**Product**
A table-top robot arm with six powered axes and a powered gripper. The buyer builds it from a kit of moulded beams, pins, axles and gears.

**Who needs it, and why**
- Hobby builders and technical classes who want to see how an industrial arm works, then program one.
- They build it, run it, take it apart and change it.

**What it must do**
- Carry 100 g at full reach, in objects 10 to 40 mm wide.
- Reach level to at least 480 mm from its base axis.
- Pick from the table out to 350 mm from that axis, all the way round.
- Move any of the six joints through 90° in 7 s or less.
- Return an object to a taught spot within 10 mm.
- Run a 45-minute lesson on one charge, with no supply lead.
- Stop fully within 0.5 s of one key press. A loaded arm may sink slowly but must not drop.

**Limits**
- Footprint within 550 × 550 mm. Height at rest up to 500 mm, for a classroom shelf.
- Mass up to 3.5 kg.
- Stands loose on the table and must not tip at full reach.
- Indoors, dry, at room temperature.

**Must fit**
- Building elements that buyers own: holes on an 8 mm grid, for 4.8 mm pins.
- Built and taken apart by hand, without tools or glue. Electronic units may arrive closed.

**Volume and cost**
- 10,000 kits a year.
- A premium kit. Function comes first, but cost per element matters because there are so many.

**Our shop and suppliers**
- Our own moulding shop and toolroom. Regular suppliers for machined, sheet-metal, extruded, rubber and printed parts, electronics assembly, motors, batteries and packaging.

The designer's answer:

**What full reach asks of the joints**

The worst case is the upper arm leaning 45° forward with the forearm level and 100 g in the fingers. I estimate the masses as base 0.6 kg, turret 0.8, upper arm 0.6, forearm 0.35, the body ahead of the roll bearing 0.4, wrist 0.15 and gripper 0.05. They must be checked on a scale.

- Elbow: 9.81 × (0.35 × 0.05 + 0.4 × 0.15 + 0.15 × 0.25 + 0.05 × 0.34 + 0.1 × 0.39) = 1.7 N m.
- Shoulder: 1.7, plus 1.05 kg × 9.81 × 0.147 m beyond the elbow, plus 0.5 for the upper arm = 3.7 N m.

**Link lengths on an 8 mm grid**

The shoulder sits 148 mm above the table, the elbow 208 mm above that, and the fingertips 396 mm ahead of the elbow. Level reach is 208 × sin 45° + 396 = 543 mm. With the forearm 45° down and the hand about 60° down, the tips touch the table 400 mm out. A longer upper arm would reach further, but it raises both the shoulder torque and the parked height.

**A loose base that doesn't tip**

The base is a cross of four outriggers, 456 mm across. Its weakest direction is diagonal, where the line between two outrigger tips passes 190 mm from the axis. The loaded arm's centre of mass, base included, comes to 3.7 N m / 30 N = 123 mm at most. A solid plate with the same margin would be 380 mm square and would cover table that the gripper can use between the outriggers.

**Turning the turret**

One small turntable could carry the turret, but the 24 N above it act 3.7 / 24 = 154 mm from the axis. On a 27 mm rim that lifts the far side with 24 × (154 − 27) / 54 = 56 N, on one or two snap hooks. I use two toothed rings with eight caged rollers between them at a radius of 82 mm, and a turntable at the centre only as a hold-down. Between two rollers the tipping edge is at 75 mm, so the hold-down sees 24 × (154 − 75) / 75 = 25 N, shared by six hooks.

The lower ring is also the last gear, with 140 inner teeth. Rings and cage are all ABS, because nylon rings would swell with moisture and no longer fit the cage.

**Motors and gear trains**

All motors are bought 7.2 V servos. The large ones run at 0.08 N m and the small ones at 0.018. Efficiencies are assumed.

| Joint | Ratio | Running torque | Needed | Speed |
|---|---|---|---|---|
| Base | 19.4 | 1.1 N m | friction and inertia | 42°/s |
| Shoulder, two servos | 52.5 | 5.0 | 3.7 | 15°/s |
| Elbow, two servos | 25.8 | 2.8 | 1.7 | 31°/s |
| Forearm roll | 8.3 | 0.50 | 0.33 | 97°/s |
| Wrist bend | 21.7 | 0.95 | 0.31 | 37°/s |
| Tool roll | 8.3 | 0.10 | small | 61°/s |

At these ratios one servo at the shoulder would give 2.5 N m and one at the elbow 1.4, so both joints get a pair.

Module 1 plastic teeth set the layout of the last stages. At the shoulder, eight 12-tooth pinions share two 60-tooth turntables. At the drivers' 1 A limit the joint gives 10.7 N m, which is 10.7 / 8 / 0.03 = 45 N a tooth if they share evenly. One pinion a side would take 178 N.

At the elbow the torque parts to a front and a rear shaft. Each 34-tooth wheel has a long hub that grips the middle of its axle, so that both ends twist alike and the two pinions share the load.

**The wrist: motors behind, shafts through**

Servos on the hand would need leads across the bend and across a tool that turns ±180°. Instead two small servos sit behind the bend axis, and bevel gears carry their drives round it. The price is a differential: both servos must also turn when the wrist bends, and the gripper's when the tool rolls. The control program must correct for that.

The bend axle is aluminium. In acetal, half of 0.31 N m over 24 mm would twist it by 155 × 24 / (1000 × 16) = 0.23 rad, or 13°. Aluminium twists by about half a degree.

**Gripper**

A plain pivoted finger would tilt its pad by 26° over the stroke. Each finger is therefore a parallelogram with 56 mm links, and the pads stay parallel from shut to 50 mm apart. A worm turns both fingers. Its lead angle is about 7°, so it should hold with the motor off. At stall each soft pad presses with 0.05 × 18.7 × 0.25 / 2 / 0.056 = 2 N, which holds 100 g if friction is above 0.25.

**Beams, pins and axles**

At this volume, with many copies in each kit, nearly every element is injection moulded.

- **Beams and frames:** ABS, 7.4 × 7.8 mm, parted at mid-thickness with 0.6° of draft. All but the 3.9 mm thin beams are cored from both faces to a 2 mm web, with a tube round each hole. Holes across a frame need slides. Where no slide reaches, a groove along the pull takes the pin's lips.
- **Upper arm:** four frames in a 40 mm square column. The chords carry 3.7 / 0.032 = 116 N, under 5 MPa beside a hole. At the drivers' limit of 10.7 N m it is under 15 MPa; the hole's notch effect and creep are still to be worked out.
- **Pins:** acetal, with a 4.8 mm shank in a 4.9 mm hole. A full-size shank would leave no room for pitch error between two mouldings. Four small ribs in each cell, 4.96 mm over their crests, give the friction, and split lips snap into the counterbore.
- **Axles, rollers, worm sectors and toothed turntable halves:** acetal. The other gears are PA6, but for the ABS base ring. Nothing is greased: axles run in ABS holes and PA6 pinions on acetal turntables, but PA6 gears also mesh with each other and with that ring, and their wear is to be tested.
- **Bend axle:** sawn from a drawn aluminium profile and tumbled.

**Power, control and leads**

Nine servos and four sensors need 13 ports. One central controller in the base would send a bundle of leads through the base, which turns ±180°. I use three six-port hubs, on the turret, on the upper arm and ahead of the roll bearing, each with its own battery and linked by radio. Only three leads then cross a joint, all at the elbow, where they get 20 mm of slack. Clips hold the flat leads away from the gears.

Parking the arm isn't enough to keep it off a hand, since a pack can run flat in mid-move and the level forearm loads the elbow even when parked. Each hub therefore has three relays with two contacts each, one for every port. They short the motors whenever power is lost, so that the arm creeps down instead of falling. They add cost, and at 5.65 mm they wouldn't fit under a lid that leaves 4.7 mm over the board, so the lid is 9.2 mm high and leaves 6.0. Their coils take 0.5 W in each hub, or about 0.08 A from its pack.

**Building and service**

1. Build the base, then lay in the lower ring, cage and rollers, then the deck.
2. Build the arm aside: gripper, wrist, roll body, forearm, upper arm, shoulder sides.
3. Lower it on to the deck and pin it.
4. Add the turret hub, then the forearm's lower beams and the gripper's lower pins.

Hubs arrive closed with four screws each and charge in place by USB. Changing a pack means unpinning its hub first, since each pack faces the structure that carries the hub.

**Check against the brief**

- Payload 100 g: torque met on estimated masses and assumed gear efficiencies, which must be measured; grip to be tested.
- Level reach 480 mm: met, 543.
- Table pick at 350 mm: met, 400, all round.
- Objects of 10 to 40 mm: met, 0 to 50.
- 90° in 7 s: met; the shoulder is slowest at 5.8 s.
- Return within 10 mm: not met after a restart, otherwise to be tested. Base gear play alone is about 4 mm at the tips. Pinned seams at the shoulder can settle by another 3 mm when the load reverses. After a restart, an elbow set by eye and 1° off adds 396 × sin 1° = 7 mm, which breaks the limit: elbow and wrist need sensors on home marks, or the spot must be taught again.
- 45 minutes: 2.1 Ah / (1.7 + 0.08) A = 71 minutes with four motors running and the relays held open; to be tested. Logic, encoders and sensors aren't in that sum. They may take up to 2.1 / 0.75 − 1.78 = 1.0 A, and their draw must be added up.
- Stop in 0.5 s: the other hubs are designed to latch their stops within 0.3 s over the radio link, which leaves 0.2 s for the joints to come to rest; to be tested. Motors are shorted, by the relays if power is lost, so the arm should creep down; its speed under load is to be worked out and measured.
- Footprint and height: met, 456 mm square on the table and 424 mm high. The parked hand overhangs the base by 168 mm.
- Mass 3.5 kg: estimated 3.0; to be weighed.
- Tipping: met at rest by 67 mm on estimated masses; sudden stops to be tested.
- 8 mm grid and 4.8 mm pins: met as drawn, with 4.9 mm holes at 8 mm pitch; moulding tolerances are to be checked against buyers' own elements.
- Hand building: no tools or glue. Pins should go in with 20 to 40 N and take 50 N or more to push out; to be tested.
- Cost: not costed; moulds, pieces and bought units for 10,000 kits a year must be priced before release.

Weak spots that stay open: there are no brakes or end stops, so the arm must be parked before it is switched off, and even then the level forearm can creep down. Only the base, shoulder and forearm roll have sensors on home marks; the other axes are set by eye. The elbow needs a brake or a rest for the parked forearm, and the joints need end stops. The small pinions at shoulder and elbow need a life test.

design.py (build123d, millimetres) builds the pieces and their assembly, and ends with product, the parts list, where each made piece names the folder of its shop programs. Its other words: bodies: what moves as one, the first standing still; joins: how the copies of a body hold; joints: a tree, each at 0 in the pose drawn; loops: pins that close a linkage; couples: gears, screws, belts and cables; cables: drawn only; order: each copy with the way it comes from, and how far; show: about six seconds of the product at work; yearly: how many are made in a year; spec: the ratings, loads, sizes and flows of such a product; drives: what moves each axis; tools: tool points with their payload. Part 1 of 3:

FILE: design.py
"""Six-axis robot arm built from a kit of moulded beams, frames, pins, cross axles and gears."""

import math
from collections import defaultdict
from functools import cache
from itertools import combinations

from build123d import *


# ---------------------------------------------------------------- sizes of the kit
PITCH = 8
WIDE, THICK, THIN = 7.4, 7.8, 3.9  # section of a beam, and a thin beam's thickness
HOLE, COUNTERBORE, SINK = 4.9, 6, 0.8
SEAT = THICK / 2 - SINK  # from a hole's middle to the floor of its counterbore
CHANNEL, WEB, TUBE = 4, 2, 7  # coring between the holes, the web left in it, the tube round a hole
DRAFT, CORE_DRAFT = 0.6, 1
AXLE, AXLE_WEB, AXLE_END = 4.7, 1.8, 0.2  # runs in a round hole with 0.2 of play
MOUTH, MOUTH_FLANK, MOUTH_DEEP = 0.3, 0.4, 1  # a cross hole's lead-in: wider than the axle over its tips and flanks, and its depth
NOSE_LONG, NOSE_TIP, NOSE_WEB = 0.8, 3.7, 1.2  # an axle's end tapers to this, so that it finds a cross hole from 15 degrees off
GRIP, FLANK_GRIP = 0.1, 0.02  # a cross hole is so much tight over two tips of the axle and on its flanks, and so has no free turn
PEG = HOLE + GRIP  # over the rings of a hollow peg
PIN, PIN_BORE, PIN_LIP, PIN_COLLAR, PIN_SLIT = 4.8, 3.1, 5.5, 5.6, 1.2  # the shank's play in a hole takes up the pitch error between two pieces
PIN_RIBS, RIB_WIDE, RIB_SLOPE, RIB_SHORT = 4.96, 1, 30, 1.6  # over the friction ribs; a rib's foot, its flanks' angle, and how far before its cell's end it stops
LIP_RAMP = 55  # degrees from the axis: a pin goes in with 20 to 40 N, holds 50 N or more, and can be pushed out again
RIDGE_ARC = 70  # of a lip, and of the collar
PIN_FLOOR = 1.2  # between the bore and the cross of a pin that has both
SLEEVE, WAIST = 7.2, 6.6  # bushes and joiners
ARC_WALL = 1.8
MARKER, MARKER_ROOF, CAP, BALL = 15, 1.3, 3.2, 10.2
BALL_CENTRE = BALL / 2 - 1
STUD, STUD_HIGH = 4.8, 1.7
CLIP_LONG, CLIP_TIP, CLIP_SLOT, CLIP_MOUTH = 12, 5.6, 3.2, 1.3  # its slot takes two flat leads, and its mouth is narrower than one is thick
PAD_PROUD = 0.8

# gears, module 1
PRESSURE, ADDENDUM, DEDENDUM, BACKLASH = 25, 0.85, 1.15, 0.12  # two 8s have a contact ratio of 1.08
LEAST_ROOT = 2.95  # radius, over a cross hole
SHIFTS = {11: 0.13, 28: -0.11, 52: -0.22, 60: -0.22}  # by teeth: they make up the grid's slanted centre distances, so that tips clear roots by 0.2 to 0.3
GEAR_WIDTH, GEAR_HUB, GEAR_RIM, GEAR_WEB, GEAR_RIB = 7.4, 7.2, 1.8, 2, 1.4
GEAR_HOLES = {24: (3.6, 6.2), 28: (HOLE, 7.4), 34: (HOLE, 9.4), 36: (HOLE, 10), 52: (HOLE, 9, 18)}  # by teeth: diameter, and radius of each four
LONG_HUB = 8.4
BEVEL_TOE, BEVEL_TIP = 4.1, 7.2  # a mitre gear's face from the apex, and its outer radius
SECTOR_TEETH, SECTOR_OF, SECTOR_TIP = 7, 24, 12.55
SECTOR_KEY = 360 / SECTOR_OF / 4  # the two sectors meet the worm half a pitch apart
WORM_LENGTH, WORM_TIP, WORM_ROOT, WORM_PLAY, WORM_PRESSURE, SECTOR_PLAY = 15.8, 4.85, 3.25, 0.05, 20, 0.2

# turntable
TABLE_TEETH, TABLE_RIM, TABLE_BORE, TABLE_WALL, TABLE_PLAY = 60, 26.9, 11.5, 1.8, 0.2
TABLE_HOOKS, TABLE_BARB, HOOK_WIDE, HOOK_HIGH, HOOK_WINDOW = 6, 0.7, 7, 1.3, 1.8
LUG_HOLES = [(i * PITCH, s * 2 * PITCH) for i in (-1, 0, 1) for s in (-1, 1)]

# base ring and its rollers
RING_TEETH, RING_OUTER, RING_HOLES, RING_WALL, RING_BACKLASH = 140, 84, ((64, 48), (64, -48)), 1.8, 0.25
RIDGE, RIDGE_WIDE, RIDGE_HIGH = 75.3, 1.3, 1.5  # guides the cage
ROLLERS, ROLLER, ROLLER_LONG, ROLLER_AT, CAGE_OUTER = 8, 2 * PITCH - THICK, 4, 81.6, 85.4

# hub
HUB_LONG, HUB_WIDE, HUB_BASE, HUB_LID, HUB_CORNER, HUB_WALL = 87.6, 55.6, 24, 9.2, 4, 1.6  # the lid clears the relays by 0.35
HUB_SEAM, HUB_STEP = PITCH, 0.3  # the line round its lower third
HUB_BAY = (2 * (5 * PITCH - SEAT), 2 * (3 * PITCH - SEAT))  # the pins' lips snap out inside this wall
HUB_SCREWS = [(a * 38, b * 22) for a in (-1, 1) for b in (-1, 1)]
SCREW, SCREW_LONG, SCREW_HEAD, SCREW_PILOT, SCREW_CLEAR = 2.2, 9.5, 4.2, 1.7, 2.5
BOARD_LONG, BOARD_WIDE, BOARD_THICK, BOARD_CORNER = 83.6, 51.6, 1.6, 2.2
HUB_PEGS, PEG_PLAY = {(27, 22.5): 2, (-27, -22.5): 2.5}, 0.1  # place and diameter; unequal, so that board and lid go on one way only
PORTS = [(i * 2 * PITCH, s) for s in (-1, 1) for i in (-1, 0, 1)]
PORT, PORT_PITCH = (9.6, 7.5, 4.4), 1.1  # the servos' six-pole socket: wide, deep and high
PLUG_NOSE, PLUG_GRIP, PLUG_DETENT, PLUG_PLAY = (7, 5.5, 2.6), (8.2, 6, 4), 0.4, 0.1
USB_SLOT, USB_WALL, CHARGE_LIGHT = (8, 3), 1, -6.8  # takes a USB micro-B plug
BUTTON_AT, BUTTON, RADIO_BUTTON_AT, RADIO_BUTTON = (19, 0), 15, (-32, 14), 6.4
SWITCH, STEM, STEM_TOP, STROKE = (3.2, 4.2, 1.6), 1.9, 5.5, 0.25
RELAY, RELAYS = (6, 10, 5.65), [(-18, 0), (-9, 0), (0, 0)]  # size, and places on the board between the two keys
BUTTON_FLANGE, BUTTON_PLAY, BUTTON_GAP, BUTTON_GRIP = 1.2, 0.4, 0.35, 0.04  # the flange keeps the key under the lid
PACK, PACK_PLAY, PACK_KEY = (71.4, 39.4, 21.3), 0.15, 4  # one corner is cut off, so that it goes in one way only
PACK_FLANGE, PACK_LEDGE, PACK_BARB, PACK_TONGUE = 1.2, 3.6, 0.75, (1.2, 7, 15)  # flange and barbs grip the ledge between them
PACK_SOCKET, HEADER_PITCH, HEADER_HOLE = (30, -12), 2.54, 1  # for a 2 x 3 header with 0.64 pins

X, Y, Z = Vector(1, 0, 0), Vector(0, 1, 0), Vector(0, 0, 1)
ON_FLOOR = (Align.CENTER, Align.CENTER, Align.MIN)


def polar(radius, degrees):
    return radius * math.cos(math.radians(degrees)), radius * math.sin(math.radians(degrees))


def faces_of(thickness):
    """The two faces of a flat piece, each looking outward."""
    return [Plane((0, 0, s * thickness / 2), x_dir=X, z_dir=s * Z) for s in (1, -1)]


def drafted(outline, start, end, angle=DRAFT):
    """Prisms that have the outline at z = start and narrow toward z = end; end may be a pair, for both ways."""
    prisms = []
    for stop in end if isinstance(end, tuple) else (end,):
        for face in outline.faces():
            prism = Solid.extrude_taper(face if face.normal_at().Z > 0 else -face, Z * abs(stop - start), angle)
            prisms.append(Pos(0, 0, start) * (prism if stop > start else prism.mirror(Plane.XY)))
    return prisms


def both_ways(outline, thickness, angle=DRAFT):
    """Drafted from a parting in the middle."""
    return drafted(outline, 0, (thickness / 2, -thickness / 2), angle)


@cache
def cross(long=AXLE + GRIP, high=AXLE - GRIP, web=AXLE_WEB - FLANK_GRIP):
    """Section of a cross hole. It grips the axle's tips on y and is clear of those on x, so that its wall can spring oval."""
    with BuildSketch() as section:
        for across, angle in ((long, 0), (high, 90)):
            with BuildSketch(mode=Mode.PRIVATE) as arm:
                Rectangle(2 * AXLE, web, rotation=angle)
                Circle(across / 2, mode=Mode.INTERSECT)
            add(arm.sketch)
    return section.sketch


def axle_section():
    return cross(AXLE, AXLE, AXLE_WEB)


def lofted(*sections):
    """Straight from each section to the next; a section is (z, sketch)."""
    with BuildPart() as part:
        for z, section in sections:
            with BuildSketch(Plane.XY.offset(z)):
                add(section)
        loft(ruled=True)
    return part.part


@cache
def cross_hole(length=THICK, blind=False):
    """Along z about the origin, with a lead-in at both ends; a blind one opens downward."""
    mouth, end, deep = cross(AXLE + MOUTH, AXLE + MOUTH, AXLE_WEB + MOUTH_FLANK), length / 2, MOUTH_DEEP if length > THIN else MOUTH_DEEP / 2
    upper = [(end, cross())] if blind else [(end - deep, cross()), (end, mouth)]
    return lofted((-end, mouth), (deep - end, cross()), *upper)


def cross_socket(floor, mouth):
    """A blind cross hole on the z axis."""
    return Plane((0, 0, (floor + mouth) / 2), x_dir=X, z_dir=Z * math.copysign(1, floor - mouth)) * cross_hole(round(abs(floor - mouth), 3), True)


@cache
def pin_bore(length=PITCH):
    """A pin hole along z with a counterbore at each end."""
    seat = length / 2 - (PITCH / 2 - SEAT)
    with BuildPart() as bore:
        Cylinder(HOLE / 2, 2 * seat)
        for face in faces_of(2 * seat):
            with Locations(face):
                Cylinder(COUNTERBORE / 2, length / 2 - seat, align=ON_FLOOR)
    return bore.part


@cache
def lip_groove():
    """Stands for the counterbore where no slide reaches: a groove along the pull, on the +y side of a hole along y."""
    with BuildPart() as groove:
        with BuildSketch() as outline, Locations((0, SEAT + 0.46)):
            Rectangle(COUNTERBORE + 0.1, 1)
        for side in (1, -1):
            add(drafted(outline.sketch, side * PITCH / 2, 0))
    return groove.part


# ---------------------------------------------------------------- beams, frames and cross blocks
# A pattern has one letter for each cell of the grid. o: pin hole, +: cross hole, both through the thickness;
# | and -: pin hole along y and x; #: cross hole along y; =: no hole.
def frame_pattern(long, wide, rungs=()):
    side = "o|" * (long // 2) + "o"
    middle = ["".join(end if i in (0, long - 1) else "=" if i in rungs else " " for i in range(long)) for end in ("-o" * wide)[: wide - 2]]
    return (side, *middle, side)


def corner_pattern(long, wide):
    return ("o" * long, *["o"] * (wide - 1))


PATTERNS = {
    "Spacer": ("o",),
    **{f"Beam {n}": ("o" * n,) for n in (2, 3, 5, 6, 7, 9, 11, 13, 15)},
    **{f"Cross beam {n}": ("o|" * (n // 2) + "o",) for n in (3, 7, 9, 11, 13)},
    "Brace": ("+o" * 6 + "o+o",),
    "Cross block 2": ("+|",),
    "Cross block 4": ("+o||",),
    "Double cross block": ("+|+",),
    "Bearing block": ("+=|=+",),
    "Crank block": ("+=#=+",),
    "Corner 3x3": corner_pattern(3, 3),
    "Corner 5x5": corner_pattern(5, 5),
    "Quarter 3x3": corner_pattern(3, 3),
    "Quarter 3x5": corner_pattern(5, 3),
    "Half round": ("ooooooooo", "  o   o", "  oo|oo"),
    "Tee beam": ("o|o|o", "  o", "  o", "  o"),
    "Star beam": ("   o", "o+ooo+o", "   o"),
    "Frame 3x19": frame_pattern(19, 3, rungs=(6, 12)),
    "Frame 5x7": ("o|o|o|o", "o     o", "-     -", "o     o", "o|o|o|o"),
    "Frame 5x9": frame_pattern(9, 5),
    "Frame 7x11": frame_pattern(11, 7),
    "Thin beam 3": ("+o+",),
    "Thin beam 7": ("o" * 7,),
    "Thin link": ("+o++",),
    "Thin fingertip": ("+++", "o", "+"),
}
# curved walls: the cell at their centre, and their reach along x and y in cells
ARCS = {"Quarter 3x3": [(0, 2, 2)], "Thin fingertip": [(0, 2, 2)], "Quarter 3x5": [(0, 4, 2)], "Half round": [(2, -2, 2), (6, 2, 2)]}
HOLE_AXES = {"o": Z, "+": Z, "|": Y, "#": Y, "-": X}


def cells_of(kind):
    return {(i, j): letter for j, row in enumerate(PATTERNS[kind]) for i, letter in enumerate(row) if letter != " "}


def thickness_of(kind):
    return THIN if kind.startswith("Thin") else THICK


def runs_of(cells):
    """The straight bars of a pattern: middle, length between the end holes, and angle."""
    for a, b in ((1, 0), (0, 1)):
        for i, j in cells:
            if (i - a, j - b) not in cells and (i + a, j + b) in cells:
                n = next(n for n in range(1, 20) if (i + a * (n + 1), j + b * (n + 1)) not in cells)
                yield (PITCH * (i + a * n / 2), PITCH * (j + b * n / 2)), PITCH * n, 90 * b


def side_holes(kind):
    """Each hole across a pattern: its middle, its letter, a way that it opens, and whether a slide can come from there."""
    cells = cells_of(kind)
    for (i, j), letter in cells.items():
        if letter in "|-#":
            for way in (HOLE_AXES[letter], -HOLE_AXES[letter]):
                free = not any(Vector(a - i, b - j).dot(way) > 0 for a, b in cells)
                yield Vector(i * PITCH, j * PITCH), letter, way, free


@cache
def bar(length, thick, square_end=False):
    """A straight bar, drafted both ways from its middle."""
    with BuildPart() as part:
        with BuildSketch() as outline:
            if length:
                SlotCenterToCenter(length, WIDE)
            else:
                Circle(WIDE / 2)
            if square_end:
                with Locations((length / 2 + WIDE / 4, 0)):
                    Rectangle(WIDE / 2, WIDE)
        add(both_ways(outline.sketch, thick))
    return part.part


@cache
def curved_wall(long, wide, thick):
    """Closes a corner of long x wide cells from tip to tip."""
    out = WIDE / 2 - ARC_WALL / 2
    a, b = abs(long) * PITCH + out, wide * PITCH + out
    points = [(a - 1, 1.9), (a / 2**0.5, b / 2**0.5), (1.9, b - 1)]
    with BuildPart() as part:
        with BuildSketch() as outline:
            SlotArc(Edge.make_three_point_arc(*[(math.copysign(u, long), v) for u, v in points]), ARC_WALL)
        add(both_ways(outline.sketch, thick, CORE_DRAFT))
    return part.part


@cache
def channels(length):
    """The coring of a bar, from both faces down to its web."""
    with BuildPart() as part:
        with BuildSketch() as outline:
            Rectangle(length, CHANNEL)
        for side in (1, -1):
            add(drafted(outline.sketch, side * THICK / 2, side * WEB / 2, CORE_DRAFT))
    return part.part


@cache
def post(diameter, thickness, angle=CORE_DRAFT):
    """A round boss, drafted both ways."""
    lean = thickness / 2 * math.tan(math.radians(angle))
    with BuildPart() as part:
        with BuildSketch(Plane.XZ):
            Polygon((0, -thickness / 2), (diameter / 2 - lean, -thickness / 2), (diameter / 2, 0), (diameter / 2 - lean, thickness / 2), (0, thickness / 2), align=None)
        revolve(axis=Axis.Z)
    return part.part


@cache
def hole_boss():
    """Bridges the coring at a hole, and leaves a bow-tie pocket to the next."""
    with BuildPart() as part:
        with BuildSketch():
            RegularPolygon(TUBE / 2, 8, major_radius=False, rotation=22.5)
        extrude(amount=SEAT, both=True)
    return part.part


@cache
def through_hole(letter, thick):
    with BuildPart() as part:
        if letter == "o":
            Cylinder(HOLE / 2, thick)
        else:
            add(cross_hole(2 * SEAT if thick == THICK else thick))
        if letter == "o" or thick == THICK:
            with Locations(*faces_of(thick - 2 * SINK)):
                Cone(PIN_COLLAR / 2, COUNTERBORE / 2, SINK, align=ON_FLOOR)
    return part.part


@cache
def lattice(kind):
    """Bars on the grid, cored from both faces, with a tube round each hole."""
    cells, thick = cells_of(kind), thickness_of(kind)
    runs = [(Pos(*middle) * Rot(0, 0, angle), length) for middle, length, angle in runs_of(cells)]
    through = [(Pos(i * PITCH, j * PITCH), letter) for (i, j), letter in cells.items() if letter in "o+"]
    across = [Plane((i * PITCH, j * PITCH), x_dir=Z, z_dir=HOLE_AXES[letter]) for (i, j), letter in cells.items() if letter in "|-#"]
    cross_tube = Solid.make_cylinder(TUBE / 2, CHANNEL + 1, Plane.XY.offset(-CHANNEL / 2 - 0.5))
    bars = [place * bar(length, thick, PATTERNS[kind][0].endswith("|")) for place, length in runs] or [bar(0, thick)]
    bars += [Pos(centre * PITCH, 0) * curved_wall(long, wide, thick) for centre, long, wide in ARCS.get(kind, ())]
    coring = [place * channels(length) for place, length in runs if thick == THICK]
    tubes = [place * hole_boss() for place, _ in through] + [place * cross_tube for place in across]
    holes = [place * through_hole(letter, thick) for place, letter in through] + [side_core(*hole) for hole in side_holes(kind)]
    holes += [Plane(spot, x_dir=way.cross(Z), z_dir=Z) * lip_groove() for spot, _, way, free in side_holes(kind) if not free]
    with BuildPart() as pockets:
        if coring:
            add(coring)
            add(tubes, mode=Mode.SUBTRACT)
    with BuildPart() as part:
        add(bars)
        if coring:
            add(pockets.part, mode=Mode.SUBTRACT)
        add(holes, mode=Mode.SUBTRACT)
    return part.part


@cache
def half_bore(letter, counterbored):
    """Half of a side hole, from its middle along z."""
    with BuildPart() as bore:
        if letter == "#":
            add(cross_socket(0, SEAT))
        else:
            Cylinder(HOLE / 2, SEAT + 0.1, align=ON_FLOOR)
        if counterbored:
            with Locations((0, 0, SEAT)):
                Cylinder(COUNTERBORE / 2, PITCH / 2 - SEAT, align=ON_FLOOR)
    return bore.part


def side_core(spot, letter, way, free):
    return Plane(spot, x_dir=Z, z_dir=way) * half_bore(letter, free)


# ---------------------------------------------------------------- pins, axles and sleeves
def ridges(*profile):
    """A ridge on each prong of a pin. It stops short of the slit, where the prongs can't give way."""
    with BuildPart() as part:
        for angle in (0, 180):
            with BuildSketch(Plane.XZ.rotated((0, 0, angle - RIDGE_ARC / 2))):
                Polygon(*profile, align=None)
            revolve(axis=Axis.Z, revolution_arc=RIDGE_ARC)
    return part.part


def lips(end):
    """A pair snaps out in the last counterbore, and its ramp lies on the edge of the hole."""
    ramp = lambda r: (r, PITCH / 2 - SEAT - 0.02 - (r - HOLE / 2) / math.tan(math.radians(LIP_RAMP)))
    return ridges(*[(r, end - math.copysign(back, end)) for r, back in (ramp(PIN / 2 - 0.1), ramp(PIN_LIP / 2), (PIN / 2 - 0.02, 0.1))])


def collar(low):
    return ridges((PIN / 2 - 0.1, low), (PIN_COLLAR / 2, low + 0.05), (PIN_COLLAR / 2, SINK - 0.05), (PIN / 2 - 0.1, SINK))


def shank(start, end):
    with BuildPart() as part, Locations((0, 0, (start + end) / 2)):
        Cylinder(PIN / 2, end - start)
    return part.part


def friction_ribs(end):
    """Four ribs in each cell from the collar to an end, their crests rounded to bear in the hole. They stand on the prongs and beside the windows, where the wall gives."""
    span, way = min(abs(end), PITCH), math.copysign(1, end)
    start, stop, half = span / 4, span - RIB_SHORT, RIB_WIDE / 2
    with BuildPart() as rib, Locations((0, PIN / 2 - 0.1, 0)):
        Wedge(RIB_WIDE, half * math.tan(math.radians(RIB_SLOPE)), stop - start + RIB_WIDE, half, half, half, half + stop - start, align=(Align.CENTER, Align.MIN, Align.CENTER))
    with BuildPart() as part:
        with Locations(*[(0, 0, way * (n * span + (start + stop) / 2)) for n in range(round(abs(end) / span))]), PolarLocations(0, 4, start_angle=45):
            add(rib.part)
        Cylinder(PIN_RIBS / 2, 2 * abs(end), mode=Mode.INTERSECT)
    return part.part


def slit(end):
    """Makes two prongs of a pin's end. A longer shank has a window in each cell before that, so that it gives in those holes too."""
    with BuildPart() as part:
        with Locations((0, 0, end)):
            Box(PIN_SLIT, PITCH, 2 * (6 if abs(end) >= PITCH else 4.8))
        for n in range(int(end / PITCH) - 1):
            with Locations((0, 0, (n + 0.5) * PITCH + 0.4)):
                Box(PIN_SLIT, PITCH, 4.8)
    return part.part


def pin(up, down):
    """A hollow friction pin that reaches so far up and down from its collar."""
    with BuildPart() as part:
        add([shank(0.1 - down, up - 0.1), collar(-SINK), lips(up), lips(-down), friction_ribs(up), friction_ribs(-down)])
        Cylinder(PIN_BORE / 2, 2 * up + 2 * down, mode=Mode.SUBTRACT)
        add([slit(up), slit(-down)], mode=Mode.SUBTRACT)
    return part.part


@cache
def make_pin():
    return pin(PITCH, PITCH)


@cache
def make_long_pin():
    return pin(2 * PITCH, PITCH)


@cache
def make_short_pin():
    return pin(PITCH / 2, PITCH)


@cache
def make_flush_pin():
    """Goes through three beams from outside; its collar lies in the first counterbore."""
    with BuildPart() as part:
        add([shank(0.1, 3 * PITCH - 0.1), collar(0.1), lips(3 * PITCH), friction_ribs(3 * PITCH)])
        Cylinder(PIN_BORE / 2, 3 * PITCH, align=ON_FLOOR, mode=Mode.SUBTRACT)
        add(slit(3 * PITCH), mode=Mode.SUBTRACT)
    return part.part


def bush_outline(length):
    flange = min(1.4, length / 3)
    half = [(0, length / 2), (SLEEVE / 2, length / 2), (SLEEVE / 2, length / 2 - flange), (WAIST / 2, length / 2 - flange - 0.4)]
    return [(r, -z) for r, z in half] + half[::-1]


@cache
def make_stop_pin():
    """Goes through two beams from outside; its head is a bush."""
    with BuildPart() as part:
        with BuildSketch(Plane.XZ):
            with Locations((0, -PITCH / 2)):
                Polygon(*bush_outline(THICK), align=None)
        revolve(axis=Axis.Z)
        add([shank(-1, 2 * PITCH - 0.1), lips(2 * PITCH), friction_ribs(2 * PITCH)])
        with Locations((0, 0, PIN_FLOOR)):
            Cylinder(PIN_BORE / 2, 2 * PITCH, align=ON_FLOOR, mode=Mode.SUBTRACT)
        add(slit(2 * PITCH), mode=Mode.SUBTRACT)
        add(cross_socket(-PIN_FLOOR, -(PITCH + THICK) / 2), mode=Mode.SUBTRACT)
    return part.part


def nose():
    return cross(NOSE_TIP, NOSE_TIP, NOSE_WEB)


def axle_pin(reach):
    """Pin along +z, cross axle along -z."""
    with BuildPart() as part:
        add([shank(-0.05, reach - 0.1), collar(0), lips(reach), friction_ribs(reach)])
        with Locations((0, 0, PIN_FLOOR)):
            Cylinder(PIN_BORE / 2, reach, align=ON_FLOOR, mode=Mode.SUBTRACT)
        add(slit(reach), mode=Mode.SUBTRACT)
        add(lofted((AXLE_END - PITCH, nose()), (AXLE_END - PITCH + NOSE_LONG, axle_section()), (0, axle_section())))
    return part.part


@cache
def make_axle_pin():
    return axle_pin(PITCH)


@cache
def make_long_axle_pin():
    return axle_pin(2 * PITCH)


@cache
def axle(cells):
    half = cells * PITCH / 2 - AXLE_END
    return lofted((-half, nose()), (NOSE_LONG - half, axle_section()), (half - NOSE_LONG, axle_section()), (half, nose()))


@cache
def make_metal_axle_9():
    """Sawn from a drawn profile, and its ends' edges broken. It carries the wrist's whole moment, which would twist an acetal axle by 13 degrees."""
    half, edge = 9 * PITCH / 2 - AXLE_END, 0.2
    end = cross(AXLE - 2 * edge, AXLE - 2 * edge, AXLE_WEB - 2 * edge)
    return lofted((-half, end), (edge - half, axle_section()), (half - edge, axle_section()), (half, end))


def bush(length):
    with BuildPart() as part:
        with BuildSketch(Plane.XZ):
            Polygon(*bush_outline(length), align=None)
        revolve(axis=Axis.Z)
        add(cross_hole(length), mode=Mode.SUBTRACT)
    return part.part


@cache
def make_bush():
    return bush(THICK)


@cache
def make_half_bush():
    return bush(THIN)


@cache
def joiner(cells):
    """A fluted sleeve with a cross hole right through."""
    length = cells * PITCH - 0.2
    with BuildPart() as part:
        with BuildSketch():
            Circle(SLEEVE / 2)
            with GridLocations(SLEEVE, SLEEVE, 2, 2):
                Rectangle(3.2, 3.2, mode=Mode.SUBTRACT)
        extrude(amount=length / 2, both=True)
        add(cross_hole(length), mode=Mode.SUBTRACT)
    return part.part


TAILS = {"Angle connector": (X,), "Elbow connector": (X, Y)}


def tail_bore(way):
    return Plane((0, 0, 0), x_dir=Z, z_dir=way) * cross_socket(PITCH / 2 + 0.1, 1.5 * PITCH - 0.1)


@cache
def connector(kind):
    """A pin hole along z, and tails that take an axle's end."""
    with BuildPart() as part:
        add(post(WIDE, THICK, DRAFT))
        for way in TAILS[kind]:
            with BuildSketch(Plane(way, x_dir=Z, z_dir=way)):
                Circle(SLEEVE / 2 - 0.1)
            extrude(amount=1.5 * PITCH - 1.1)
        add([through_hole("o", THICK), *map(tail_bore, TAILS[kind])], mode=Mode.SUBTRACT)
    return part.part


# ---------------------------------------------------------------- marks, clips and covers
def pegged(head):
    """A hollow peg with two raised rings, which presses into a pin hole below z = 0."""
    ring, root = PEG / 2, HOLE / 2
    rings = [point for z in (-6.3, -2.6) for point in ((root, z - 0.3), (ring, z), (ring, z + 0.7), (root, z + 1))]
    return [(PIN_BORE / 2 - 0.1, head), (PIN_BORE / 2, -7), (root - 0.25, -7), *rings, (root, 0)]


@cache
def make_cap():
    with BuildPart() as part:
        with BuildSketch(Plane.XZ):
            Polygon((0, CAP), (0, CAP - 1.4), *pegged(CAP - 1.4), (THICK / 2, 0), (THICK / 2, CAP - 0.3), (THICK / 2 - 0.3, CAP), align=None)
        revolve(axis=Axis.Z)
    return part.part


@cache
def make_stud_pin():
    with BuildPart() as part:
        with BuildSketch(Plane.XZ):
            Polygon(*pegged(STUD_HIGH)[:-1], (HOLE / 2, -SINK), (PIN_COLLAR / 2, -SINK), (PIN_COLLAR / 2, 0), (STUD / 2, 0), (STUD / 2, STUD_HIGH), align=None)
        revolve(axis=Axis.Z)
    return part.part


@cache
def make_ball():
    with BuildPart() as part:
        with Locations((0, 0, BALL_CENTRE)):
            Sphere(BALL / 2)
        split(bisect_by=Plane.XY)
        Cone(PIN_BORE / 2 - 0.1, PIN_BORE / 2 - 0.2, BALL - 4, align=ON_FLOOR, mode=Mode.SUBTRACT)
        with BuildSketch(Plane.XZ):
            Polygon(*pegged(0), align=None)
        revolve(axis=Axis.Z)
    return part.part


def round_brick(closed):
    """A round mark in three courses, cored from below, with a cross hole in its boss."""
    top = THICK / 2
    courses = [(MARKER / 2 - 0.15 * n - 0.05 * up, (n + up) * (THICK - 0.2) / 3 - top) for n in range(3) for up in (0, 1)]
    with BuildPart() as part:
        with BuildSketch(Plane.XZ):
            Polygon((0, -top), (3.5, -top), (3.6, top - 1.4), (MARKER / 2 - 1.5, top - 1.4), (MARKER / 2 - 1.4, -top), *courses, (MARKER / 2 - 0.6, top), (0, top), align=None)
        revolve(axis=Axis.Z)
        add(cross_socket(top - MARKER_ROOF, -top) if closed else cross_hole(), mode=Mode.SUBTRACT)
    return part.part


@cache
def make_round_brick():
    return round_brick(False)


@cache
def make_round_tile():
    return round_brick(True)


CLIP_ROOT = WAIST / 2 + 0.1
CLIP_EYE = Vector((CLIP_ROOT + CLIP_LONG - 1) / 2, 0, 0)  # where a lead passes, along y


def clip_window(side):
    """Cores one prong from its outer face."""
    with BuildSketch() as outline, Locations(CLIP_EYE):
        RectangleRounded(6, 3.2, 0.4)
    return drafted(outline.sketch, side * THICK / 2, side * (CLIP_SLOT / 2 + 1.1))[0]


@cache
def make_clip():
    """Two prongs on a waisted hub with a cross hole. A flat lead snaps in edgeways between them."""
    with BuildPart() as part:
        with BuildSketch() as outline:
            Circle(WIDE / 2)
            Polygon((0, -WIDE / 2), (CLIP_LONG, -CLIP_TIP / 2), (CLIP_LONG, CLIP_TIP / 2), (0, WIDE / 2), align=None)
            fillet(outline.vertices().group_by(Axis.X)[-1], 1)
        extrude(amount=THICK / 2, both=True)
        with BuildSketch(Plane.XZ):
            Polygon((WAIST / 2, -CLIP_SLOT / 2), (WIDE, -CLIP_SLOT / 2), (WIDE, CLIP_SLOT / 2), (WAIST / 2, CLIP_SLOT / 2), align=None)
        revolve(axis=Axis.Z, mode=Mode.SUBTRACT)
        with BuildSketch(Plane.XZ):
            half = [(CLIP_ROOT, CLIP_SLOT / 2), (CLIP_LONG - 1.2, CLIP_SLOT / 2), (CLIP_LONG - 0.7, CLIP_MOUTH / 2), (CLIP_LONG, CLIP_SLOT / 2)]
            Polygon(*[(x, -z) for x, z in half], *half[::-1], align=None)
        extrude(amount=WIDE, both=True, mode=Mode.SUBTRACT)
        add([cross_hole(), clip_window(1), clip_window(-1)], mode=Mode.SUBTRACT)
    return part.part


@cache
def make_grip_pad():
    """Soft, between a fingertip's two plates; its flat face stands proud of them toward +x."""
    with BuildPart() as part:
        with BuildSketch() as outline:
            Circle(WIDE / 2)
            Rectangle(WIDE / 2 + PAD_PROUD, WIDE, align=(Align.MIN, Align.CENTER))
            fillet(outline.vertices().group_by(Axis.X)[-1], 0.8)
        add(both_ways(outline.sketch, THICK))
        add(cross_hole(), mode=Mode.SUBTRACT)
    return part.part


def arch(half_span, rise, foot, half_thick):
    with BuildPart() as part:
        with BuildSketch(Plane.XZ):
            with BuildLine():
                ThreePointArc((-half_span, foot), (0, rise), (half_span, foot))
                Polyline((half_span, foot), (half_span, 0), (-half_span, 0), (-half_span, foot))
            make_face()
        extrude(amount=half_thick, both=True)
        for side in (1, -1):
            split(bisect_by=Plane((0, side * half_thick, 0), x_dir=X, z_dir=(0, side, math.tan(math.radians(CORE_DRAFT)))), keep=Keep.BOTTOM)
    return part.part


BOWS = {"Large bow": (28, 12, 2 * PITCH), "Small bow": (20, 9, PITCH)}  # half span, rise, and from the middle to each peg
BOW_RELIEF = 0.15  # off both sides of one peg, along the bow: it grips across only, and takes up the pitch error


def bow_peg(relief):
    """Below z = 0; round, or with a relief a diamond peg."""
    with BuildPart() as part:
        for side, mode in ((1, Mode.ADD), (-1, Mode.INTERSECT)):
            with Locations((side * relief, 0, 0.1 - THIN)):
                Cone(PEG / 2 - 0.08, PEG / 2, THIN - 0.1, align=ON_FLOOR, mode=mode)
    return part.part


@cache
def bow(kind):
    """A curved cover over the gripper's head, with two seams, on two pegs."""
    half_span, rise, pegs = BOWS[kind]
    peg, foot, wall = PEG / 2, 2, 1.6
    under_roof = foot + (rise - foot) * (1 - (pegs / half_span) ** 2) - wall / 2
    with BuildPart() as part:
        add(arch(half_span, rise, foot, THICK / 2))
        add(arch(half_span - wall, rise - wall, foot - wall / 2, THICK / 2 - wall), mode=Mode.SUBTRACT)
        with GridLocations(2 * pegs, 0, 2, 1):
            Cone(peg, peg + 0.2, rise, align=ON_FLOOR)
        add(arch(half_span, rise, foot, THICK / 2), mode=Mode.INTERSECT)
        with GridLocations(PITCH, 0, 2, 1), Locations((0, 0, rise - 0.6)):
            Box(0.5, PITCH, 1, align=ON_FLOOR, mode=Mode.SUBTRACT)
        for x, relief in ((-pegs, 0), (pegs, BOW_RELIEF)):
            with Locations((x, 0, 0)):
                add(bow_peg(relief))
            with Locations((x, 0, 0.1 - THIN)):
                Cone(PIN_BORE / 2 - relief, PIN_BORE / 2 - relief - 0.2, THIN + under_roof - 2, align=ON_FLOOR, mode=Mode.SUBTRACT)
    return part.part


# The head plate's holes, in cells from the turntable's lugs forward, and to each side.
WORM_POST = 4 + (SLEEVE / 2 + 0.1) / PITCH
HEAD_HOLES = {(i, s * j): letter for (i, j), letter in {(0, 1): "o", (1, 1): "+", (1, 2): "o", (2, 0): "+", (2, 2): "o", (2, 4): "o", (3, 1): "o", (3, 2): "o", (4, 2): "+", (WORM_POST, 0): "+"}.items() for s in (1, -1)}


HEAD_BOSSES = [(0, -1), (0, 1)]  # on its inner face: they make these two holes a whole cell long, for the pins from the lugs


@cache
def make_head_plate():
    corners = [(0, 1), (2, 4), (4, 2)]
    with BuildPart() as part:
        with BuildSketch():
            Polygon(*[(i * PITCH, -j * PITCH) for i, j in corners], (WORM_POST * PITCH, 0), *[(i * PITCH, j * PITCH) for i, j in corners[::-1]], align=None)
            offset(amount=WIDE / 2)
            with Locations(*[(2 * PITCH, s * 3 * PITCH) for s in (1, -1)]):
                SlotCenterToCenter(PITCH, 4.6, mode=Mode.SUBTRACT)
        extrude(amount=THIN / 2, both=True)
        with Locations(*[(i * PITCH, j * PITCH, THIN / 2) for i, j in HEAD_BOSSES]):
            Cone(WIDE / 2 - 0.02, WIDE / 2 - 0.09, THIN, align=ON_FLOOR)
            add(through_hole("o", THICK), mode=Mode.SUBTRACT)
        for (i, j), letter in HEAD_HOLES.items():
            if (i, j) not in HEAD_BOSSES:
                with Locations((i * PITCH, j * PITCH)):
                    add(through_hole(letter, THIN), mode=Mode.SUBTRACT)
    return part.part


# ---------------------------------------------------------------- gears
def toothed(flank, teeth, count=None, first=0.0):
    """Edges round a wheel. flank: (radius, half the tooth's angle) at root, base, halfway from there to the tip, and tip."""
    edges = []
    for n in range(count or teeth):
        middle = first + n * 360 / teeth
        up, down = ([polar(r, middle + s * half) for r, half in flank] for s in (-1, 1))
        for side in (up, down):
            edges += [Edge.make_three_point_arc(*side[1:])] + ([Edge.make_line(*side[:2])] if flank[1] != flank[0] else [])
        edges.append(Edge.make_line(up[3], down[3]))
        if not count or n < count - 1:
            edges.append(Edge.make_line(down[0], polar(flank[0][0], middle + 360 / teeth - flank[0][1])))
    return edges


def involute(teeth, below=DEDENDUM, above=ADDENDUM, backlash=BACKLASH, pressure=PRESSURE):
    pitch, shift = teeth / 2, SHIFTS.get(teeth, 0)
    base, thick = pitch * math.cos(math.radians(pressure)), math.pi / 2 + 2 * shift * math.tan(math.radians(pressure)) - backlash
    unroll = lambda r: math.tan(a := math.acos(min(base / r, 1))) - a
    half = lambda r: math.degrees(thick / teeth + unroll(pitch) - unroll(r))
    root, tip = max(pitch + shift - below, LEAST_ROOT), pitch + shift + above
    start = base if base > root + 0.2 else root
    return [(r, half(r)) for r in (root, start, (start + tip) / 2, tip)]


def root_of(teeth):
    return involute(teeth)[0][0]


def spur_face(teeth, first=0.0):
    return Face(Wire(toothed(involute(teeth), teeth, first=first)))


def tooth_ends(teeth, width=GEAR_WIDTH):
    """The blank of a double bevel gear: its teeth slope away at both ends."""
    with BuildPart() as blank:
        Cylinder(involute(teeth)[-1][0] + 1.4, width)
        chamfer(blank.edges().filter_by(GeomType.CIRCLE), 3)
    return blank.part


@cache
def dish(root, hub=GEAR_HUB, hole=0, *radii):
    """Outline of the coring between a gear's hub and rim. It leaves a tube round each hole, on a spoke."""
    outer = root - GEAR_RIM
    with BuildSketch() as outline:
        Circle(outer)
        Circle(hub / 2 - 0.1, mode=Mode.SUBTRACT)
        for radius in radii:
            with PolarLocations(radius, 4):
                Circle(hole / 2 + 1, mode=Mode.SUBTRACT)
        if radii:
            for angle in (0, 90):
                Rectangle(2 * root, GEAR_RIB if radii[0] > PITCH else hole - 1, rotation=angle, mode=Mode.SUBTRACT)
    return outline.sketch


def dishes(outline, width):
    """On both faces, down to the web."""
    with BuildPart() as pockets:
        for face in faces_of(width + 0.2):
            with BuildSketch(face):
                add(outline)
            extrude(amount=-(width - GEAR_WEB) / 2 - 0.1)
    return pockets.part


def lightening_holes(hole=0, *radii):
    return [Pos(*polar(radius, angle)) * Solid.make_cylinder(hole / 2, PITCH, Plane.XY.offset(-PITCH / 2)) for radius in radii for angle in range(0, 360, 90)]


# Teeth stand this far round from the cross hole, so that two such gears can share both their mates.
GEAR_KEYS = {20: 0.4, 28: 1.45, 34: 0.1}


@cache
def gear_rim(teeth, hub=GEAR_HUB):
    """Teeth, rim and web. All but the 8, 11, 24 and 34 have the sloping tooth ends of a double bevel gear."""
    width, holes = {8: THICK, 11: THICK, 24: THIN}.get(teeth, GEAR_WIDTH), GEAR_HOLES.get(teeth, ())
    with BuildPart() as part:
        extrude(spur_face(teeth, GEAR_KEYS.get(teeth, 0)), amount=width / 2, both=True)
        if teeth not in (8, 11, 24, 34):
            add(tooth_ends(teeth), mode=Mode.INTERSECT)
        if teeth >= 20:
            add([dishes(dish(root_of(teeth), hub, *holes), width), *lightening_holes(*holes)], mode=Mode.SUBTRACT)
    return part.part


@cache
def gear(teeth):
    """A spur gear with a cross hole."""
    with BuildPart() as part:
        add(gear_rim(teeth))
        if teeth > 11:
            add(post(GEAR_HUB, THICK))
        add(cross_hole(), mode=Mode.SUBTRACT)
    return part.part


@cache
def make_gear_34():
    """Its cross hole lies in the next cell, at the end of a long hub: the torque enters the middle of the axle, and parts evenly to both its pinions."""
    with BuildPart() as part:
        add(gear_rim(34, LONG_HUB))
        with BuildSketch(Plane.XZ):
            clear, end = HOLE / 2 + 0.1, PITCH + THICK / 2
            Polygon((clear + 0.1, -THICK / 2), (LONG_HUB / 2, -THICK / 2), (LONG_HUB / 2 + 0.1, 0), (LONG_HUB / 2 - 0.1, end), (0, end), (0, end - THICK), (clear, end - THICK), align=None)
        revolve(axis=Axis.Z)
        with Locations((0, 0, -THICK / 2)):
            Cone(clear + 0.1, clear, PITCH, align=ON_FLOOR, mode=Mode.SUBTRACT)
        with Locations((0, 0, PITCH)):
            add(cross_hole(), mode=Mode.SUBTRACT)
    return part.part


def bevel_teeth(teeth, mate, apex, near, far):
    """Spherical involute teeth that run toward an apex on +z, between the planes near and far from it."""
    cone, slant = math.atan2(teeth, mate), math.hypot(teeth, mate) / 2
    base = math.asin(math.sin(cone) * math.cos(math.radians(PRESSURE)))
    unroll = lambda g: math.acos(min(math.cos(g) / math.cos(base), 1)) / math.sin(base) - math.acos(min(math.tan(base) / math.tan(g), 1))
    half = lambda g: math.degrees((math.pi / 2 - BACKLASH) / teeth + unroll(cone) - unroll(g))
    root, tip = cone - 1 / slant, cone + ADDENDUM / slant
    start = base if base > root + 0.01 else root
    sections = [Pos(0, 0, apex - h) * Wire(toothed([(h * math.tan(g), half(g)) for g in (root, start, (start + tip) / 2, tip)], teeth)) for h in (near, far)]
    return Solid.make_loft(sections, ruled=True)


def bevel_hub(top):
    with BuildPart() as hub:
        with Locations((0, 0, -THICK / 2)):
            Cone(GEAR_HUB / 2 - 0.1, GEAR_HUB / 2, top + THICK / 2, align=ON_FLOOR)
    return hub.part


MITRE_HEEL, PINION_TOE, PINION_HEEL = 6.4, 14, 19  # from the apex


@cache
def make_mitre_gear():
    with BuildPart() as part:
        add(bevel_teeth(12, 12, PITCH, BEVEL_TOE, MITRE_HEEL))
        Cylinder(BEVEL_TIP, PITCH, mode=Mode.INTERSECT)
        add(bevel_hub(PITCH - MITRE_HEEL))
        add(cross_hole(), mode=Mode.SUBTRACT)
    return part.part


@cache
def make_mitre_idler():
    """Toothed on both faces; it runs loose on the bend axle."""
    with BuildPart() as part:
        add(bevel_teeth(12, 12, PITCH, BEVEL_TOE, PITCH))
        mirror(about=Plane.XY)
        Cylinder(BEVEL_TIP, PITCH, mode=Mode.INTERSECT)
        Cylinder(HOLE / 2, PITCH, mode=Mode.SUBTRACT)
    return part.part


@cache
def make_bevel_pinion():
    with BuildPart() as part:
        add(bevel_teeth(12, 36, 2 * PITCH, PINION_TOE, PINION_HEEL))
        add(bevel_hub(2 * PITCH - PINION_HEEL))
        add(cross_hole(), mode=Mode.SUBTRACT)
    return part.part


@cache
def make_bevel_wheel():
    """In one piece with the bend's 20-tooth pinion, a cell further along z, and a sleeve beyond that: its axle carries no torque and no bending."""
    back, end = GEAR_WIDTH / 2, 2 * PITCH + THICK / 2
    with BuildPart() as part:
        add(bevel_teeth(36, 12, PITCH, PITCH - GEAR_WIDTH / 2, PITCH))
        mirror(about=Plane.XY)
        Cylinder(18 + ADDENDUM, PITCH, mode=Mode.INTERSECT)
        with BuildSketch(Plane.XY.offset(back)):
            add(spur_face(20, GEAR_KEYS[20]))
        extrude(amount=PITCH)
        with BuildSketch(Plane.XY.offset(back + PITCH)):
            Circle(root_of(20) - GEAR_RIM)
        extrude(amount=-PITCH, taper=CORE_DRAFT, mode=Mode.SUBTRACT)
        with BuildSketch(Plane.XY.offset(-back)):
            add(dish(14.4, GEAR_HUB, HOLE, PITCH))
            with PolarLocations(PITCH, 4):
                Circle(HOLE / 2)
        extrude(amount=GEAR_WIDTH - GEAR_WEB, mode=Mode.SUBTRACT)
        with BuildSketch(Plane.XZ):
            Polygon((0, -THICK / 2), (GEAR_HUB / 2 - 0.1, -THICK / 2), (GEAR_HUB / 2 + 0.1, back), (GEAR_HUB / 2 - 0.1, end), (0, end), align=None)
        revolve(axis=Axis.Z)
        with Locations((0, 0, PITCH)):
            add(cross_hole(2 * PITCH + THICK), mode=Mode.SUBTRACT)
    return part.part


@cache
def make_worm():
    """One right-hand start with blunt ends; the groove passes +x at z = 0."""
    lead, slope, pitch = math.pi, math.tan(math.radians(WORM_PRESSURE)), 2 * PITCH - SECTOR_OF / 2
    half = lambda r: (lead / 2 + WORM_PLAY) / 2 + (r - pitch) * slope
    with BuildSketch(Plane.XZ) as groove:
        Polygon((WORM_ROOT, -half(WORM_ROOT)), (WORM_TIP + 0.1, -half(WORM_TIP + 0.1)), (WORM_TIP + 0.1, half(WORM_TIP + 0.1)), (WORM_ROOT, half(WORM_ROOT)), align=None)
    turn = sweep(groove.sketch, Helix(lead, lead, pitch), is_frenet=True)
    with BuildPart() as part:
        Cylinder(WORM_TIP, WORM_LENGTH, rotation=(0, 0, 90))
        chamfer(part.edges().filter_by(GeomType.CIRCLE), WORM_TIP - WORM_ROOT + 0.1)
        for n in range(-3, 3):
            add(Pos(0, 0, n * lead) * turn, mode=Mode.SUBTRACT)
        add(cross_hole(WORM_LENGTH), mode=Mode.SUBTRACT)
    return part.part


@cache
def make_worm_sector():
    flank = involute(SECTOR_OF, above=SECTOR_TIP - SECTOR_OF / 2, backlash=SECTOR_PLAY, pressure=WORM_PRESSURE)
    first = SECTOR_KEY - (SECTOR_TEETH // 2) * 360 / SECTOR_OF
    ends = polar(flank[0][0], first - flank[0][1]), polar(flank[0][0], 2 * SECTOR_KEY - first + flank[0][1])
    outline = Wire([*toothed(flank, SECTOR_OF, SECTOR_TEETH, first), *[Edge.make_line((-1, 0), end) for end in ends]])
    with BuildPart() as part:
        extrude(Face(outline), amount=THIN / 2, both=True)
        add(post(GEAR_HUB, THICK))
        add(cross_hole(), mode=Mode.SUBTRACT)
    return part.part


# ---------------------------------------------------------------- turntable and base ring
def lug_holes():
    """As side_holes, for a turntable's lugs."""
    for x, y in LUG_HOLES:
        for way in (Y, -Y):
            yield Vector(x, y, PITCH), "|", way, way.Y * y > 0


def lugs(foot):
    """Two lugs of three holes, from z = foot up. The grooves for the pins' lips run out at the top."""
    with BuildPart() as part:
        with BuildSketch(Plane.XY.offset(foot)), GridLocations(0, 4 * PITCH, 1, 2):
            RectangleRounded(2 * PITCH + THICK, THICK, 1)
        extrude(amount=PITCH + WIDE / 2 - foot, taper=DRAFT)
        with BuildSketch(mode=Mode.PRIVATE) as coring:
            with GridLocations(PITCH, 4 * PITCH, 2, 2):
                Rectangle(1.25, CHANNEL - 0.4)
            with GridLocations(PITCH, 2 * (2 * PITCH - SEAT - 0.9), 3, 2):
                Rectangle(COUNTERBORE + 0.2, 1.9)
        add(drafted(coring.sketch, PITCH + WIDE / 2, PITCH - WIDE / 2), mode=Mode.SUBTRACT)
        add([side_core(*hole) for hole in lug_holes()], mode=Mode.SUBTRACT)
    return part.part


HOOK_TOP = HOOK_HIGH - GEAR_WIDTH / 2
TABLE_ROOF = GEAR_WIDTH / 2 - TABLE_WALL


@cache
def hook_windows():
    """The openings over the ring's hooks, through which the mould forms them."""
    with BuildPart() as windows:
        with BuildSketch() as outline:
            with PolarLocations(TABLE_RIM, TABLE_HOOKS):
                Rectangle(2 * HOOK_WINDOW, HOOK_WIDE + 0.6)
            Circle(TABLE_RIM + 0.15, mode=Mode.INTERSECT)
        add(drafted(outline.sketch, GEAR_WIDTH / 2, HOOK_TOP))
    return windows.part


@cache
def make_turntable_ring():
    """The toothed half. Six hooks under its rim snap over the other half's flange."""
    low = -GEAR_WIDTH / 2
    with BuildPart() as hooks:
        with BuildSketch(Plane.XZ):
            Polygon((TABLE_RIM + 0.5, low), (TABLE_RIM + 0.5, HOOK_TOP), (TABLE_RIM - TABLE_BARB, HOOK_TOP), (TABLE_RIM - TABLE_BARB, HOOK_TOP - 0.9), (TABLE_RIM - 0.2, low), align=None)
        revolve(axis=Axis.Z)
        with BuildSketch(), PolarLocations(TABLE_RIM, TABLE_HOOKS):
            Rectangle(4, HOOK_WIDE)
        extrude(amount=-PITCH, mode=Mode.INTERSECT)
    with BuildPart() as part:
        extrude(spur_face(TABLE_TEETH), amount=GEAR_WIDTH / 2, both=True)
        add(tooth_ends(TABLE_TEETH), mode=Mode.INTERSECT)
        with Locations((0, 0, low)):
            Cone(TABLE_RIM + 0.04, TABLE_RIM - 0.04, TABLE_ROOF - low, align=ON_FLOOR, mode=Mode.SUBTRACT)
        Cylinder(TABLE_BORE, PITCH, mode=Mode.SUBTRACT)
        add(hooks.part)
        add(hook_windows(), mode=Mode.SUBTRACT)
        add(lugs(GEAR_WIDTH / 2))
    return part.part


HUB_FLANGE = -HOOK_TOP - TABLE_PLAY / 2


@cache
def make_turntable_hub():
    """The plain half, lugs up: a dished flange that runs in the ring."""
    rim, low = TABLE_RIM - TABLE_PLAY, TABLE_PLAY / 2 - TABLE_ROOF
    with BuildPart() as part:
        with BuildSketch(Plane.XZ):
            Polygon((TABLE_BORE, HUB_FLANGE), (TABLE_BORE, HUB_FLANGE - TABLE_WALL), (rim - TABLE_WALL, HUB_FLANGE - TABLE_WALL), (rim - TABLE_WALL + 0.1, low), (rim - 0.6, low), (rim - 0.05, low + 0.6), (rim, HUB_FLANGE), align=None)
        revolve(axis=Axis.Z)
        add(lugs(HUB_FLANGE))
    return part.part


def wedge(start, end):
    return Face(Wire.make_polygon([(0, 0), polar(2 * RING_OUTER, start), polar(2 * RING_OUTER, end)]))

@cache
def make_quarter_rack():
    """35 inner teeth; the rollers run on its +z face, and it is cored from the other."""
    root, top, lean, teeth_wide = RING_TEETH / 2 + DEDENDUM, THICK / 2, 0.05, 5.8
    gaps = Face(Wire(toothed(involute(RING_TEETH, below=ADDENDUM, above=DEDENDUM, backlash=-RING_BACKLASH), RING_TEETH, first=180 / RING_TEETH)))
    inner, outer, start = root + RING_WALL, RING_OUTER - RING_WALL, Plane.XZ.rotated((0, 0, -45))
    pockets = [sorted((s * a, s * b)) for a, b in ((0.5, 16.5), (17.5, 33.8), (40, 43.6)) for s in (1, -1)]
    with BuildPart() as ribs:
        with BuildSketch(start):
            Polygon((inner - 0.5, -top), (outer + 0.5, -top), (outer + 0.5, top - 1), (inner - 0.5, top - 1), align=None)
        revolve(axis=Axis.Z, revolution_arc=90)
        add([prism for span in pockets for prism in drafted(wedge(*span), -top, top, CORE_DRAFT)], mode=Mode.SUBTRACT)
    with BuildPart() as part:
        with BuildSketch(start):
            back, ridge = root + 0.2, RIDGE + RIDGE_WIDE
            Polygon((root - 3, -teeth_wide / 2), (back, -teeth_wide / 2), (back + lean, -top), (inner, -top), (inner + 2 * lean, top - RING_WALL), (outer - 2 * lean, top - RING_WALL), (outer, -top), (RING_OUTER - lean, -top), (RING_OUTER, 0), (RING_OUTER - lean, top),
                    (ridge, top), (ridge, top + RIDGE_HIGH), (RIDGE, top + RIDGE_HIGH), (RIDGE, top), (back + lean, top), (back, teeth_wide / 2), (root - 3, teeth_wide / 2), align=None)
        revolve(axis=Axis.Z, revolution_arc=90)
        add(ribs.part)
        extrude(gaps, amount=THICK, both=True, mode=Mode.SUBTRACT)
        for side in (1, -1):
            for normal in (Vector(polar(1, 45)), Vector(polar(1, -45))):
                split(bisect_by=Plane(normal * lean, z_dir=normal - Z * side * math.tan(math.radians(DRAFT))))
        with Locations(*RING_HOLES):
            add(cross_hole(), mode=Mode.SUBTRACT)
        with Locations(*[(x * 0.93, y * 0.93, -top) for x, y in RING_HOLES]):
            Cone(1.4, 1.3, THICK - RING_WALL, align=ON_FLOOR, mode=Mode.SUBTRACT)
    return part.part


@cache
def make_roller():
    with BuildPart() as part:
        Cylinder(ROLLER / 2 - 0.01, ROLLER_LONG)
        chamfer(part.edges().filter_by(GeomType.CIRCLE), 0.3)
        Cylinder(2, ROLLER_LONG, mode=Mode.SUBTRACT)
    return part.part


@cache
def make_cage():
    inner = RIDGE + RIDGE_WIDE + 0.2
    half = [(inner, 0), (inner + 0.05, THICK / 2), (inner + 1.5, THICK / 2), (inner + 1.6, 1), (CAGE_OUTER, 1)]
    with BuildPart() as part:
        with BuildSketch(Plane.XZ):
            Polygon(*half, *[(r, -z) for r, z in half[:0:-1]], align=None)
        revolve(axis=Axis.Z)
        with PolarLocations(ROLLER_AT, ROLLERS):
            Box(ROLLER_LONG + 0.4, ROLLER + 0.3, PITCH, mode=Mode.SUBTRACT)
    return part.part


# ---------------------------------------------------------------- hub
# Holes as (middle, the way it opens); the hub's underside is z = 0, and has cross holes.
HUB_FEET = [(Vector(a * 5 * PITCH, j * PITCH, PITCH / 2), -Z) for a in (-1, 1) for j in (-2, 0, 2)]
HUB_SIDES = [(Vector(a * 5 * PITCH, j * PITCH, k * PITCH), a * X) for a in (-1, 1) for j in (-2, 0, 2) for k in (1.5, 2.5) if j or a > 0]
HUB_SIDES += [(Vector(a * 4 * PITCH, b * 3 * PITCH, 2.5 * PITCH), b * Y) for a in (-1, 1) for b in (-1, 1)]
BOARD_TOP, PORT_MOUTH = HUB_BASE + BOARD_THICK, HUB_WIDE / 2 - 0.1


def rounded(long, wide, radius):
    with BuildSketch() as outline:
        RectangleRounded(long, wide, radius)
    return outline.sketch


def hub_core(spot, way):
    """A pin hole through both walls of the hub, and on the ends the pocket between it and the one above."""
    with BuildPart() as bore:
        with Locations(Plane(spot, z_dir=way)):
            Cylinder(HOLE / 2, PITCH - 0.6)
            add(half_bore("|", True))
        if spot.Z < 2 * PITCH:
            with Locations(Plane(spot + (Z + way) * PITCH / 2, x_dir=Z, z_dir=way)):
                Box(1, CHANNEL, 1.6)
    return bore.part


PACK_LATCHES = [(s * PACK[0] / 2, s * PITCH) for s in (-1, 1)]


def pack_outline(play=0, flange=0):
    x, y = PACK[0] / 2 + play, PACK[1] / 2 + play
    with BuildSketch() as outline:
        Polygon((x, y), (PACK_KEY - x, y), (-x, y - PACK_KEY), (-x, -y), (x, -y), align=None)
        fillet(outline.vertices(), 1 + play)
        if flange:
            RectangleRounded(2 * (x - 2 * PACK_KEY), 2 * (y + flange), 1)
    return outline.sketch


def pack_window():
    """In the hub's underside, with a rebate for the pack's flange and a notch at each latch for a fingernail."""
    with BuildPart() as room:
        add(drafted(pack_outline(PACK_PLAY + 0.04), 0, PACK_LEDGE))
        add(drafted(pack_outline(PACK_PLAY + 0.06, PACK_FLANGE), 0, PACK_FLANGE + 0.1))
        with BuildSketch(), Locations(*PACK_LATCHES):
            RectangleRounded(3.6, PACK_TONGUE[1] + 1, 0.8)
        extrude(amount=PACK_LEDGE - HUB_WALL, taper=CORE_DRAFT)
    return room.part


@cache
def make_hub_base():
    """A double-walled tub. The battery pack clips in from below, and two pegs on the rim locate board and lid."""
    long, wide = HUB_BAY
    with BuildPart() as part:
        add(drafted(rounded(HUB_LONG, HUB_WIDE, HUB_CORNER), HUB_BASE, HUB_SEAM))
        add(drafted(rounded(HUB_LONG - 3 * HUB_STEP, HUB_WIDE - 3 * HUB_STEP, HUB_CORNER - HUB_STEP), HUB_SEAM, 0.1))
        add(drafted(rounded(HUB_LONG - 2 * HUB_WALL, HUB_WIDE - 2 * HUB_WALL, HUB_CORNER - HUB_WALL), HUB_BASE, HUB_WALL), mode=Mode.SUBTRACT)
        with BuildSketch(Plane.XY.offset(HUB_WALL)):
            RectangleRounded(long + 4, wide + 4, 2)
        extrude(amount=HUB_BASE - HUB_WALL, taper=DRAFT)
        add(drafted(rounded(long + 0.4, wide + 0.4, 1), HUB_BASE, PACK_LEDGE), mode=Mode.SUBTRACT)
        with BuildSketch(Plane.XY.offset(HUB_WALL)):
            with Locations(*HUB_SCREWS):
                Circle(SCREW + 0.25)
            with Locations(*HUB_PEGS):
                Circle(1.9)
        extrude(amount=HUB_BASE - HUB_WALL, taper=DRAFT)
        for spot, peg in HUB_PEGS.items():
            with BuildPart(mode=Mode.PRIVATE) as pilot, Locations((*spot, HUB_BASE)):
                Cylinder(peg / 2, BOARD_THICK + 1.4, align=ON_FLOOR)
                chamfer(pilot.edges().sort_by(Axis.Z)[-1], 0.4)
            add(pilot.part)
        with BuildSketch(Plane.XY.offset(HUB_WALL)), Locations(*[(spot.X + math.copysign(0.4, spot.X), spot.Y) for spot, _ in HUB_FEET]):
            Rectangle(5.4, WIDE + 0.4)
        extrude(amount=PITCH + 1.2 - HUB_WALL, taper=CORE_DRAFT)
        with Locations(*[(x, y, HUB_BASE) for x, y in HUB_SCREWS]):
            Hole(SCREW_PILOT / 2, SCREW_LONG - 1)
        add(drafted(Pos(-long / 2 - 1.5, 0) * rounded(4, USB_SLOT[0] + 2, 0.2), HUB_BASE, HUB_BASE - 1.5), mode=Mode.SUBTRACT)  # for the USB socket's legs
        add([pack_window(), *[hub_core(*hole) for hole in HUB_SIDES], *hub_feet()], mode=Mode.SUBTRACT)
    return part.part


def hub_feet():
    return [Pos(spot.X, spot.Y) * cross_socket(PITCH, 0.1) for spot, _ in HUB_FEET]


LID_SEAT = BOARD_TOP + 1.6  # under the screws' heads


@cache
def make_hub_lid():
    roof = HUB_BASE + HUB_LID
    with BuildPart() as part:
        with BuildSketch(Plane.XY.offset(HUB_BASE)):
            RectangleRounded(HUB_LONG, HUB_WIDE, HUB_CORNER)
        extrude(amount=HUB_LID, taper=CORE_DRAFT)
        fillet(part.edges().group_by(Axis.Z)[-1], 1.2)
        with BuildSketch(Plane.XY.offset(HUB_BASE)):
            RectangleRounded(HUB_LONG - 2 * HUB_WALL, HUB_WIDE - 2 * HUB_WALL, HUB_CORNER - HUB_WALL)
        extrude(amount=HUB_LID - HUB_WALL, taper=CORE_DRAFT, mode=Mode.SUBTRACT)
        with BuildSketch(Plane.XY.offset(roof - HUB_WALL)), Locations(*[(x + math.copysign(0.5, x), y + math.copysign(0.5, y)) for x, y in HUB_SCREWS]):
            RectangleRounded(8.4, 8.4, 3)
        extrude(amount=BOARD_TOP - roof + HUB_WALL, taper=CORE_DRAFT)
        for spot, peg in HUB_PEGS.items():
            with Locations((*spot, BOARD_TOP)):
                Cone(peg / 2 + 1.2, peg / 2 + 1.3, roof - HUB_WALL - BOARD_TOP, align=ON_FLOOR)
                Cylinder((peg + PEG_PLAY) / 2, 3, align=ON_FLOOR, mode=Mode.SUBTRACT)
                Cone((peg + PEG_PLAY) / 2 + 0.25, (peg + PEG_PLAY) / 2, 0.3, align=ON_FLOOR, mode=Mode.SUBTRACT)
        add([lid_wells(), lid_ports(), lid_keyholes(), *lid_slots()], mode=Mode.SUBTRACT)
        with Locations(*[(x, y, LID_SEAT) for x, y in HUB_SCREWS]):
            Hole(SCREW_CLEAR / 2, 2)
    return part.part


BUTTON_SEAT = HUB_LID - HUB_WALL - BOARD_THICK - BUTTON_PLAY  # from the board to the top of the flange


def hub_key(diameter, hollow):
    """Pressed onto a switch's stem; the top of the board is z = 0."""
    r, top, wall = diameter / 2, BUTTON_SEAT + BUTTON_PLAY + HUB_WALL + 0.1, 1.2
    rim, grip = BUTTON_SEAT - BUTTON_FLANGE, (STEM - BUTTON_GRIP) / 2
    inside = [(grip + wall + 0.05, top - wall), (r - wall - 0.1, top - wall), (r - wall, rim)] if hollow else [(grip + wall + 0.05, rim)]
    with BuildPart() as part:
        with BuildSketch(Plane.XZ):
            Polygon((0, STEM_TOP), (grip, STEM_TOP), (grip, STEM_TOP - 1.7), (grip + 0.2, STEM_TOP - 2), (grip + wall, STEM_TOP - 2), *inside, (r + 1.2, rim), (r + 1.15, BUTTON_SEAT),
                    (r, BUTTON_SEAT), (r - 0.05, top - 0.3), (r - 0.35, top), (0, top), align=None)
        revolve(axis=Axis.Z)
    return part.part


@cache
def make_hub_button():
    return hub_key(BUTTON, True)


@cache
def make_radio_button():
    return hub_key(RADIO_BUTTON, False)


def lid_keyholes():
    with BuildPart() as room:
        for spot, key in ((BUTTON_AT, BUTTON), (RADIO_BUTTON_AT, RADIO_BUTTON)):
            with Locations((*spot, HUB_BASE + HUB_LID - HUB_WALL)):
                Cone(key / 2 + BUTTON_GAP + 0.05, key / 2 + BUTTON_GAP, HUB_WALL, align=ON_FLOOR)
    return room.part
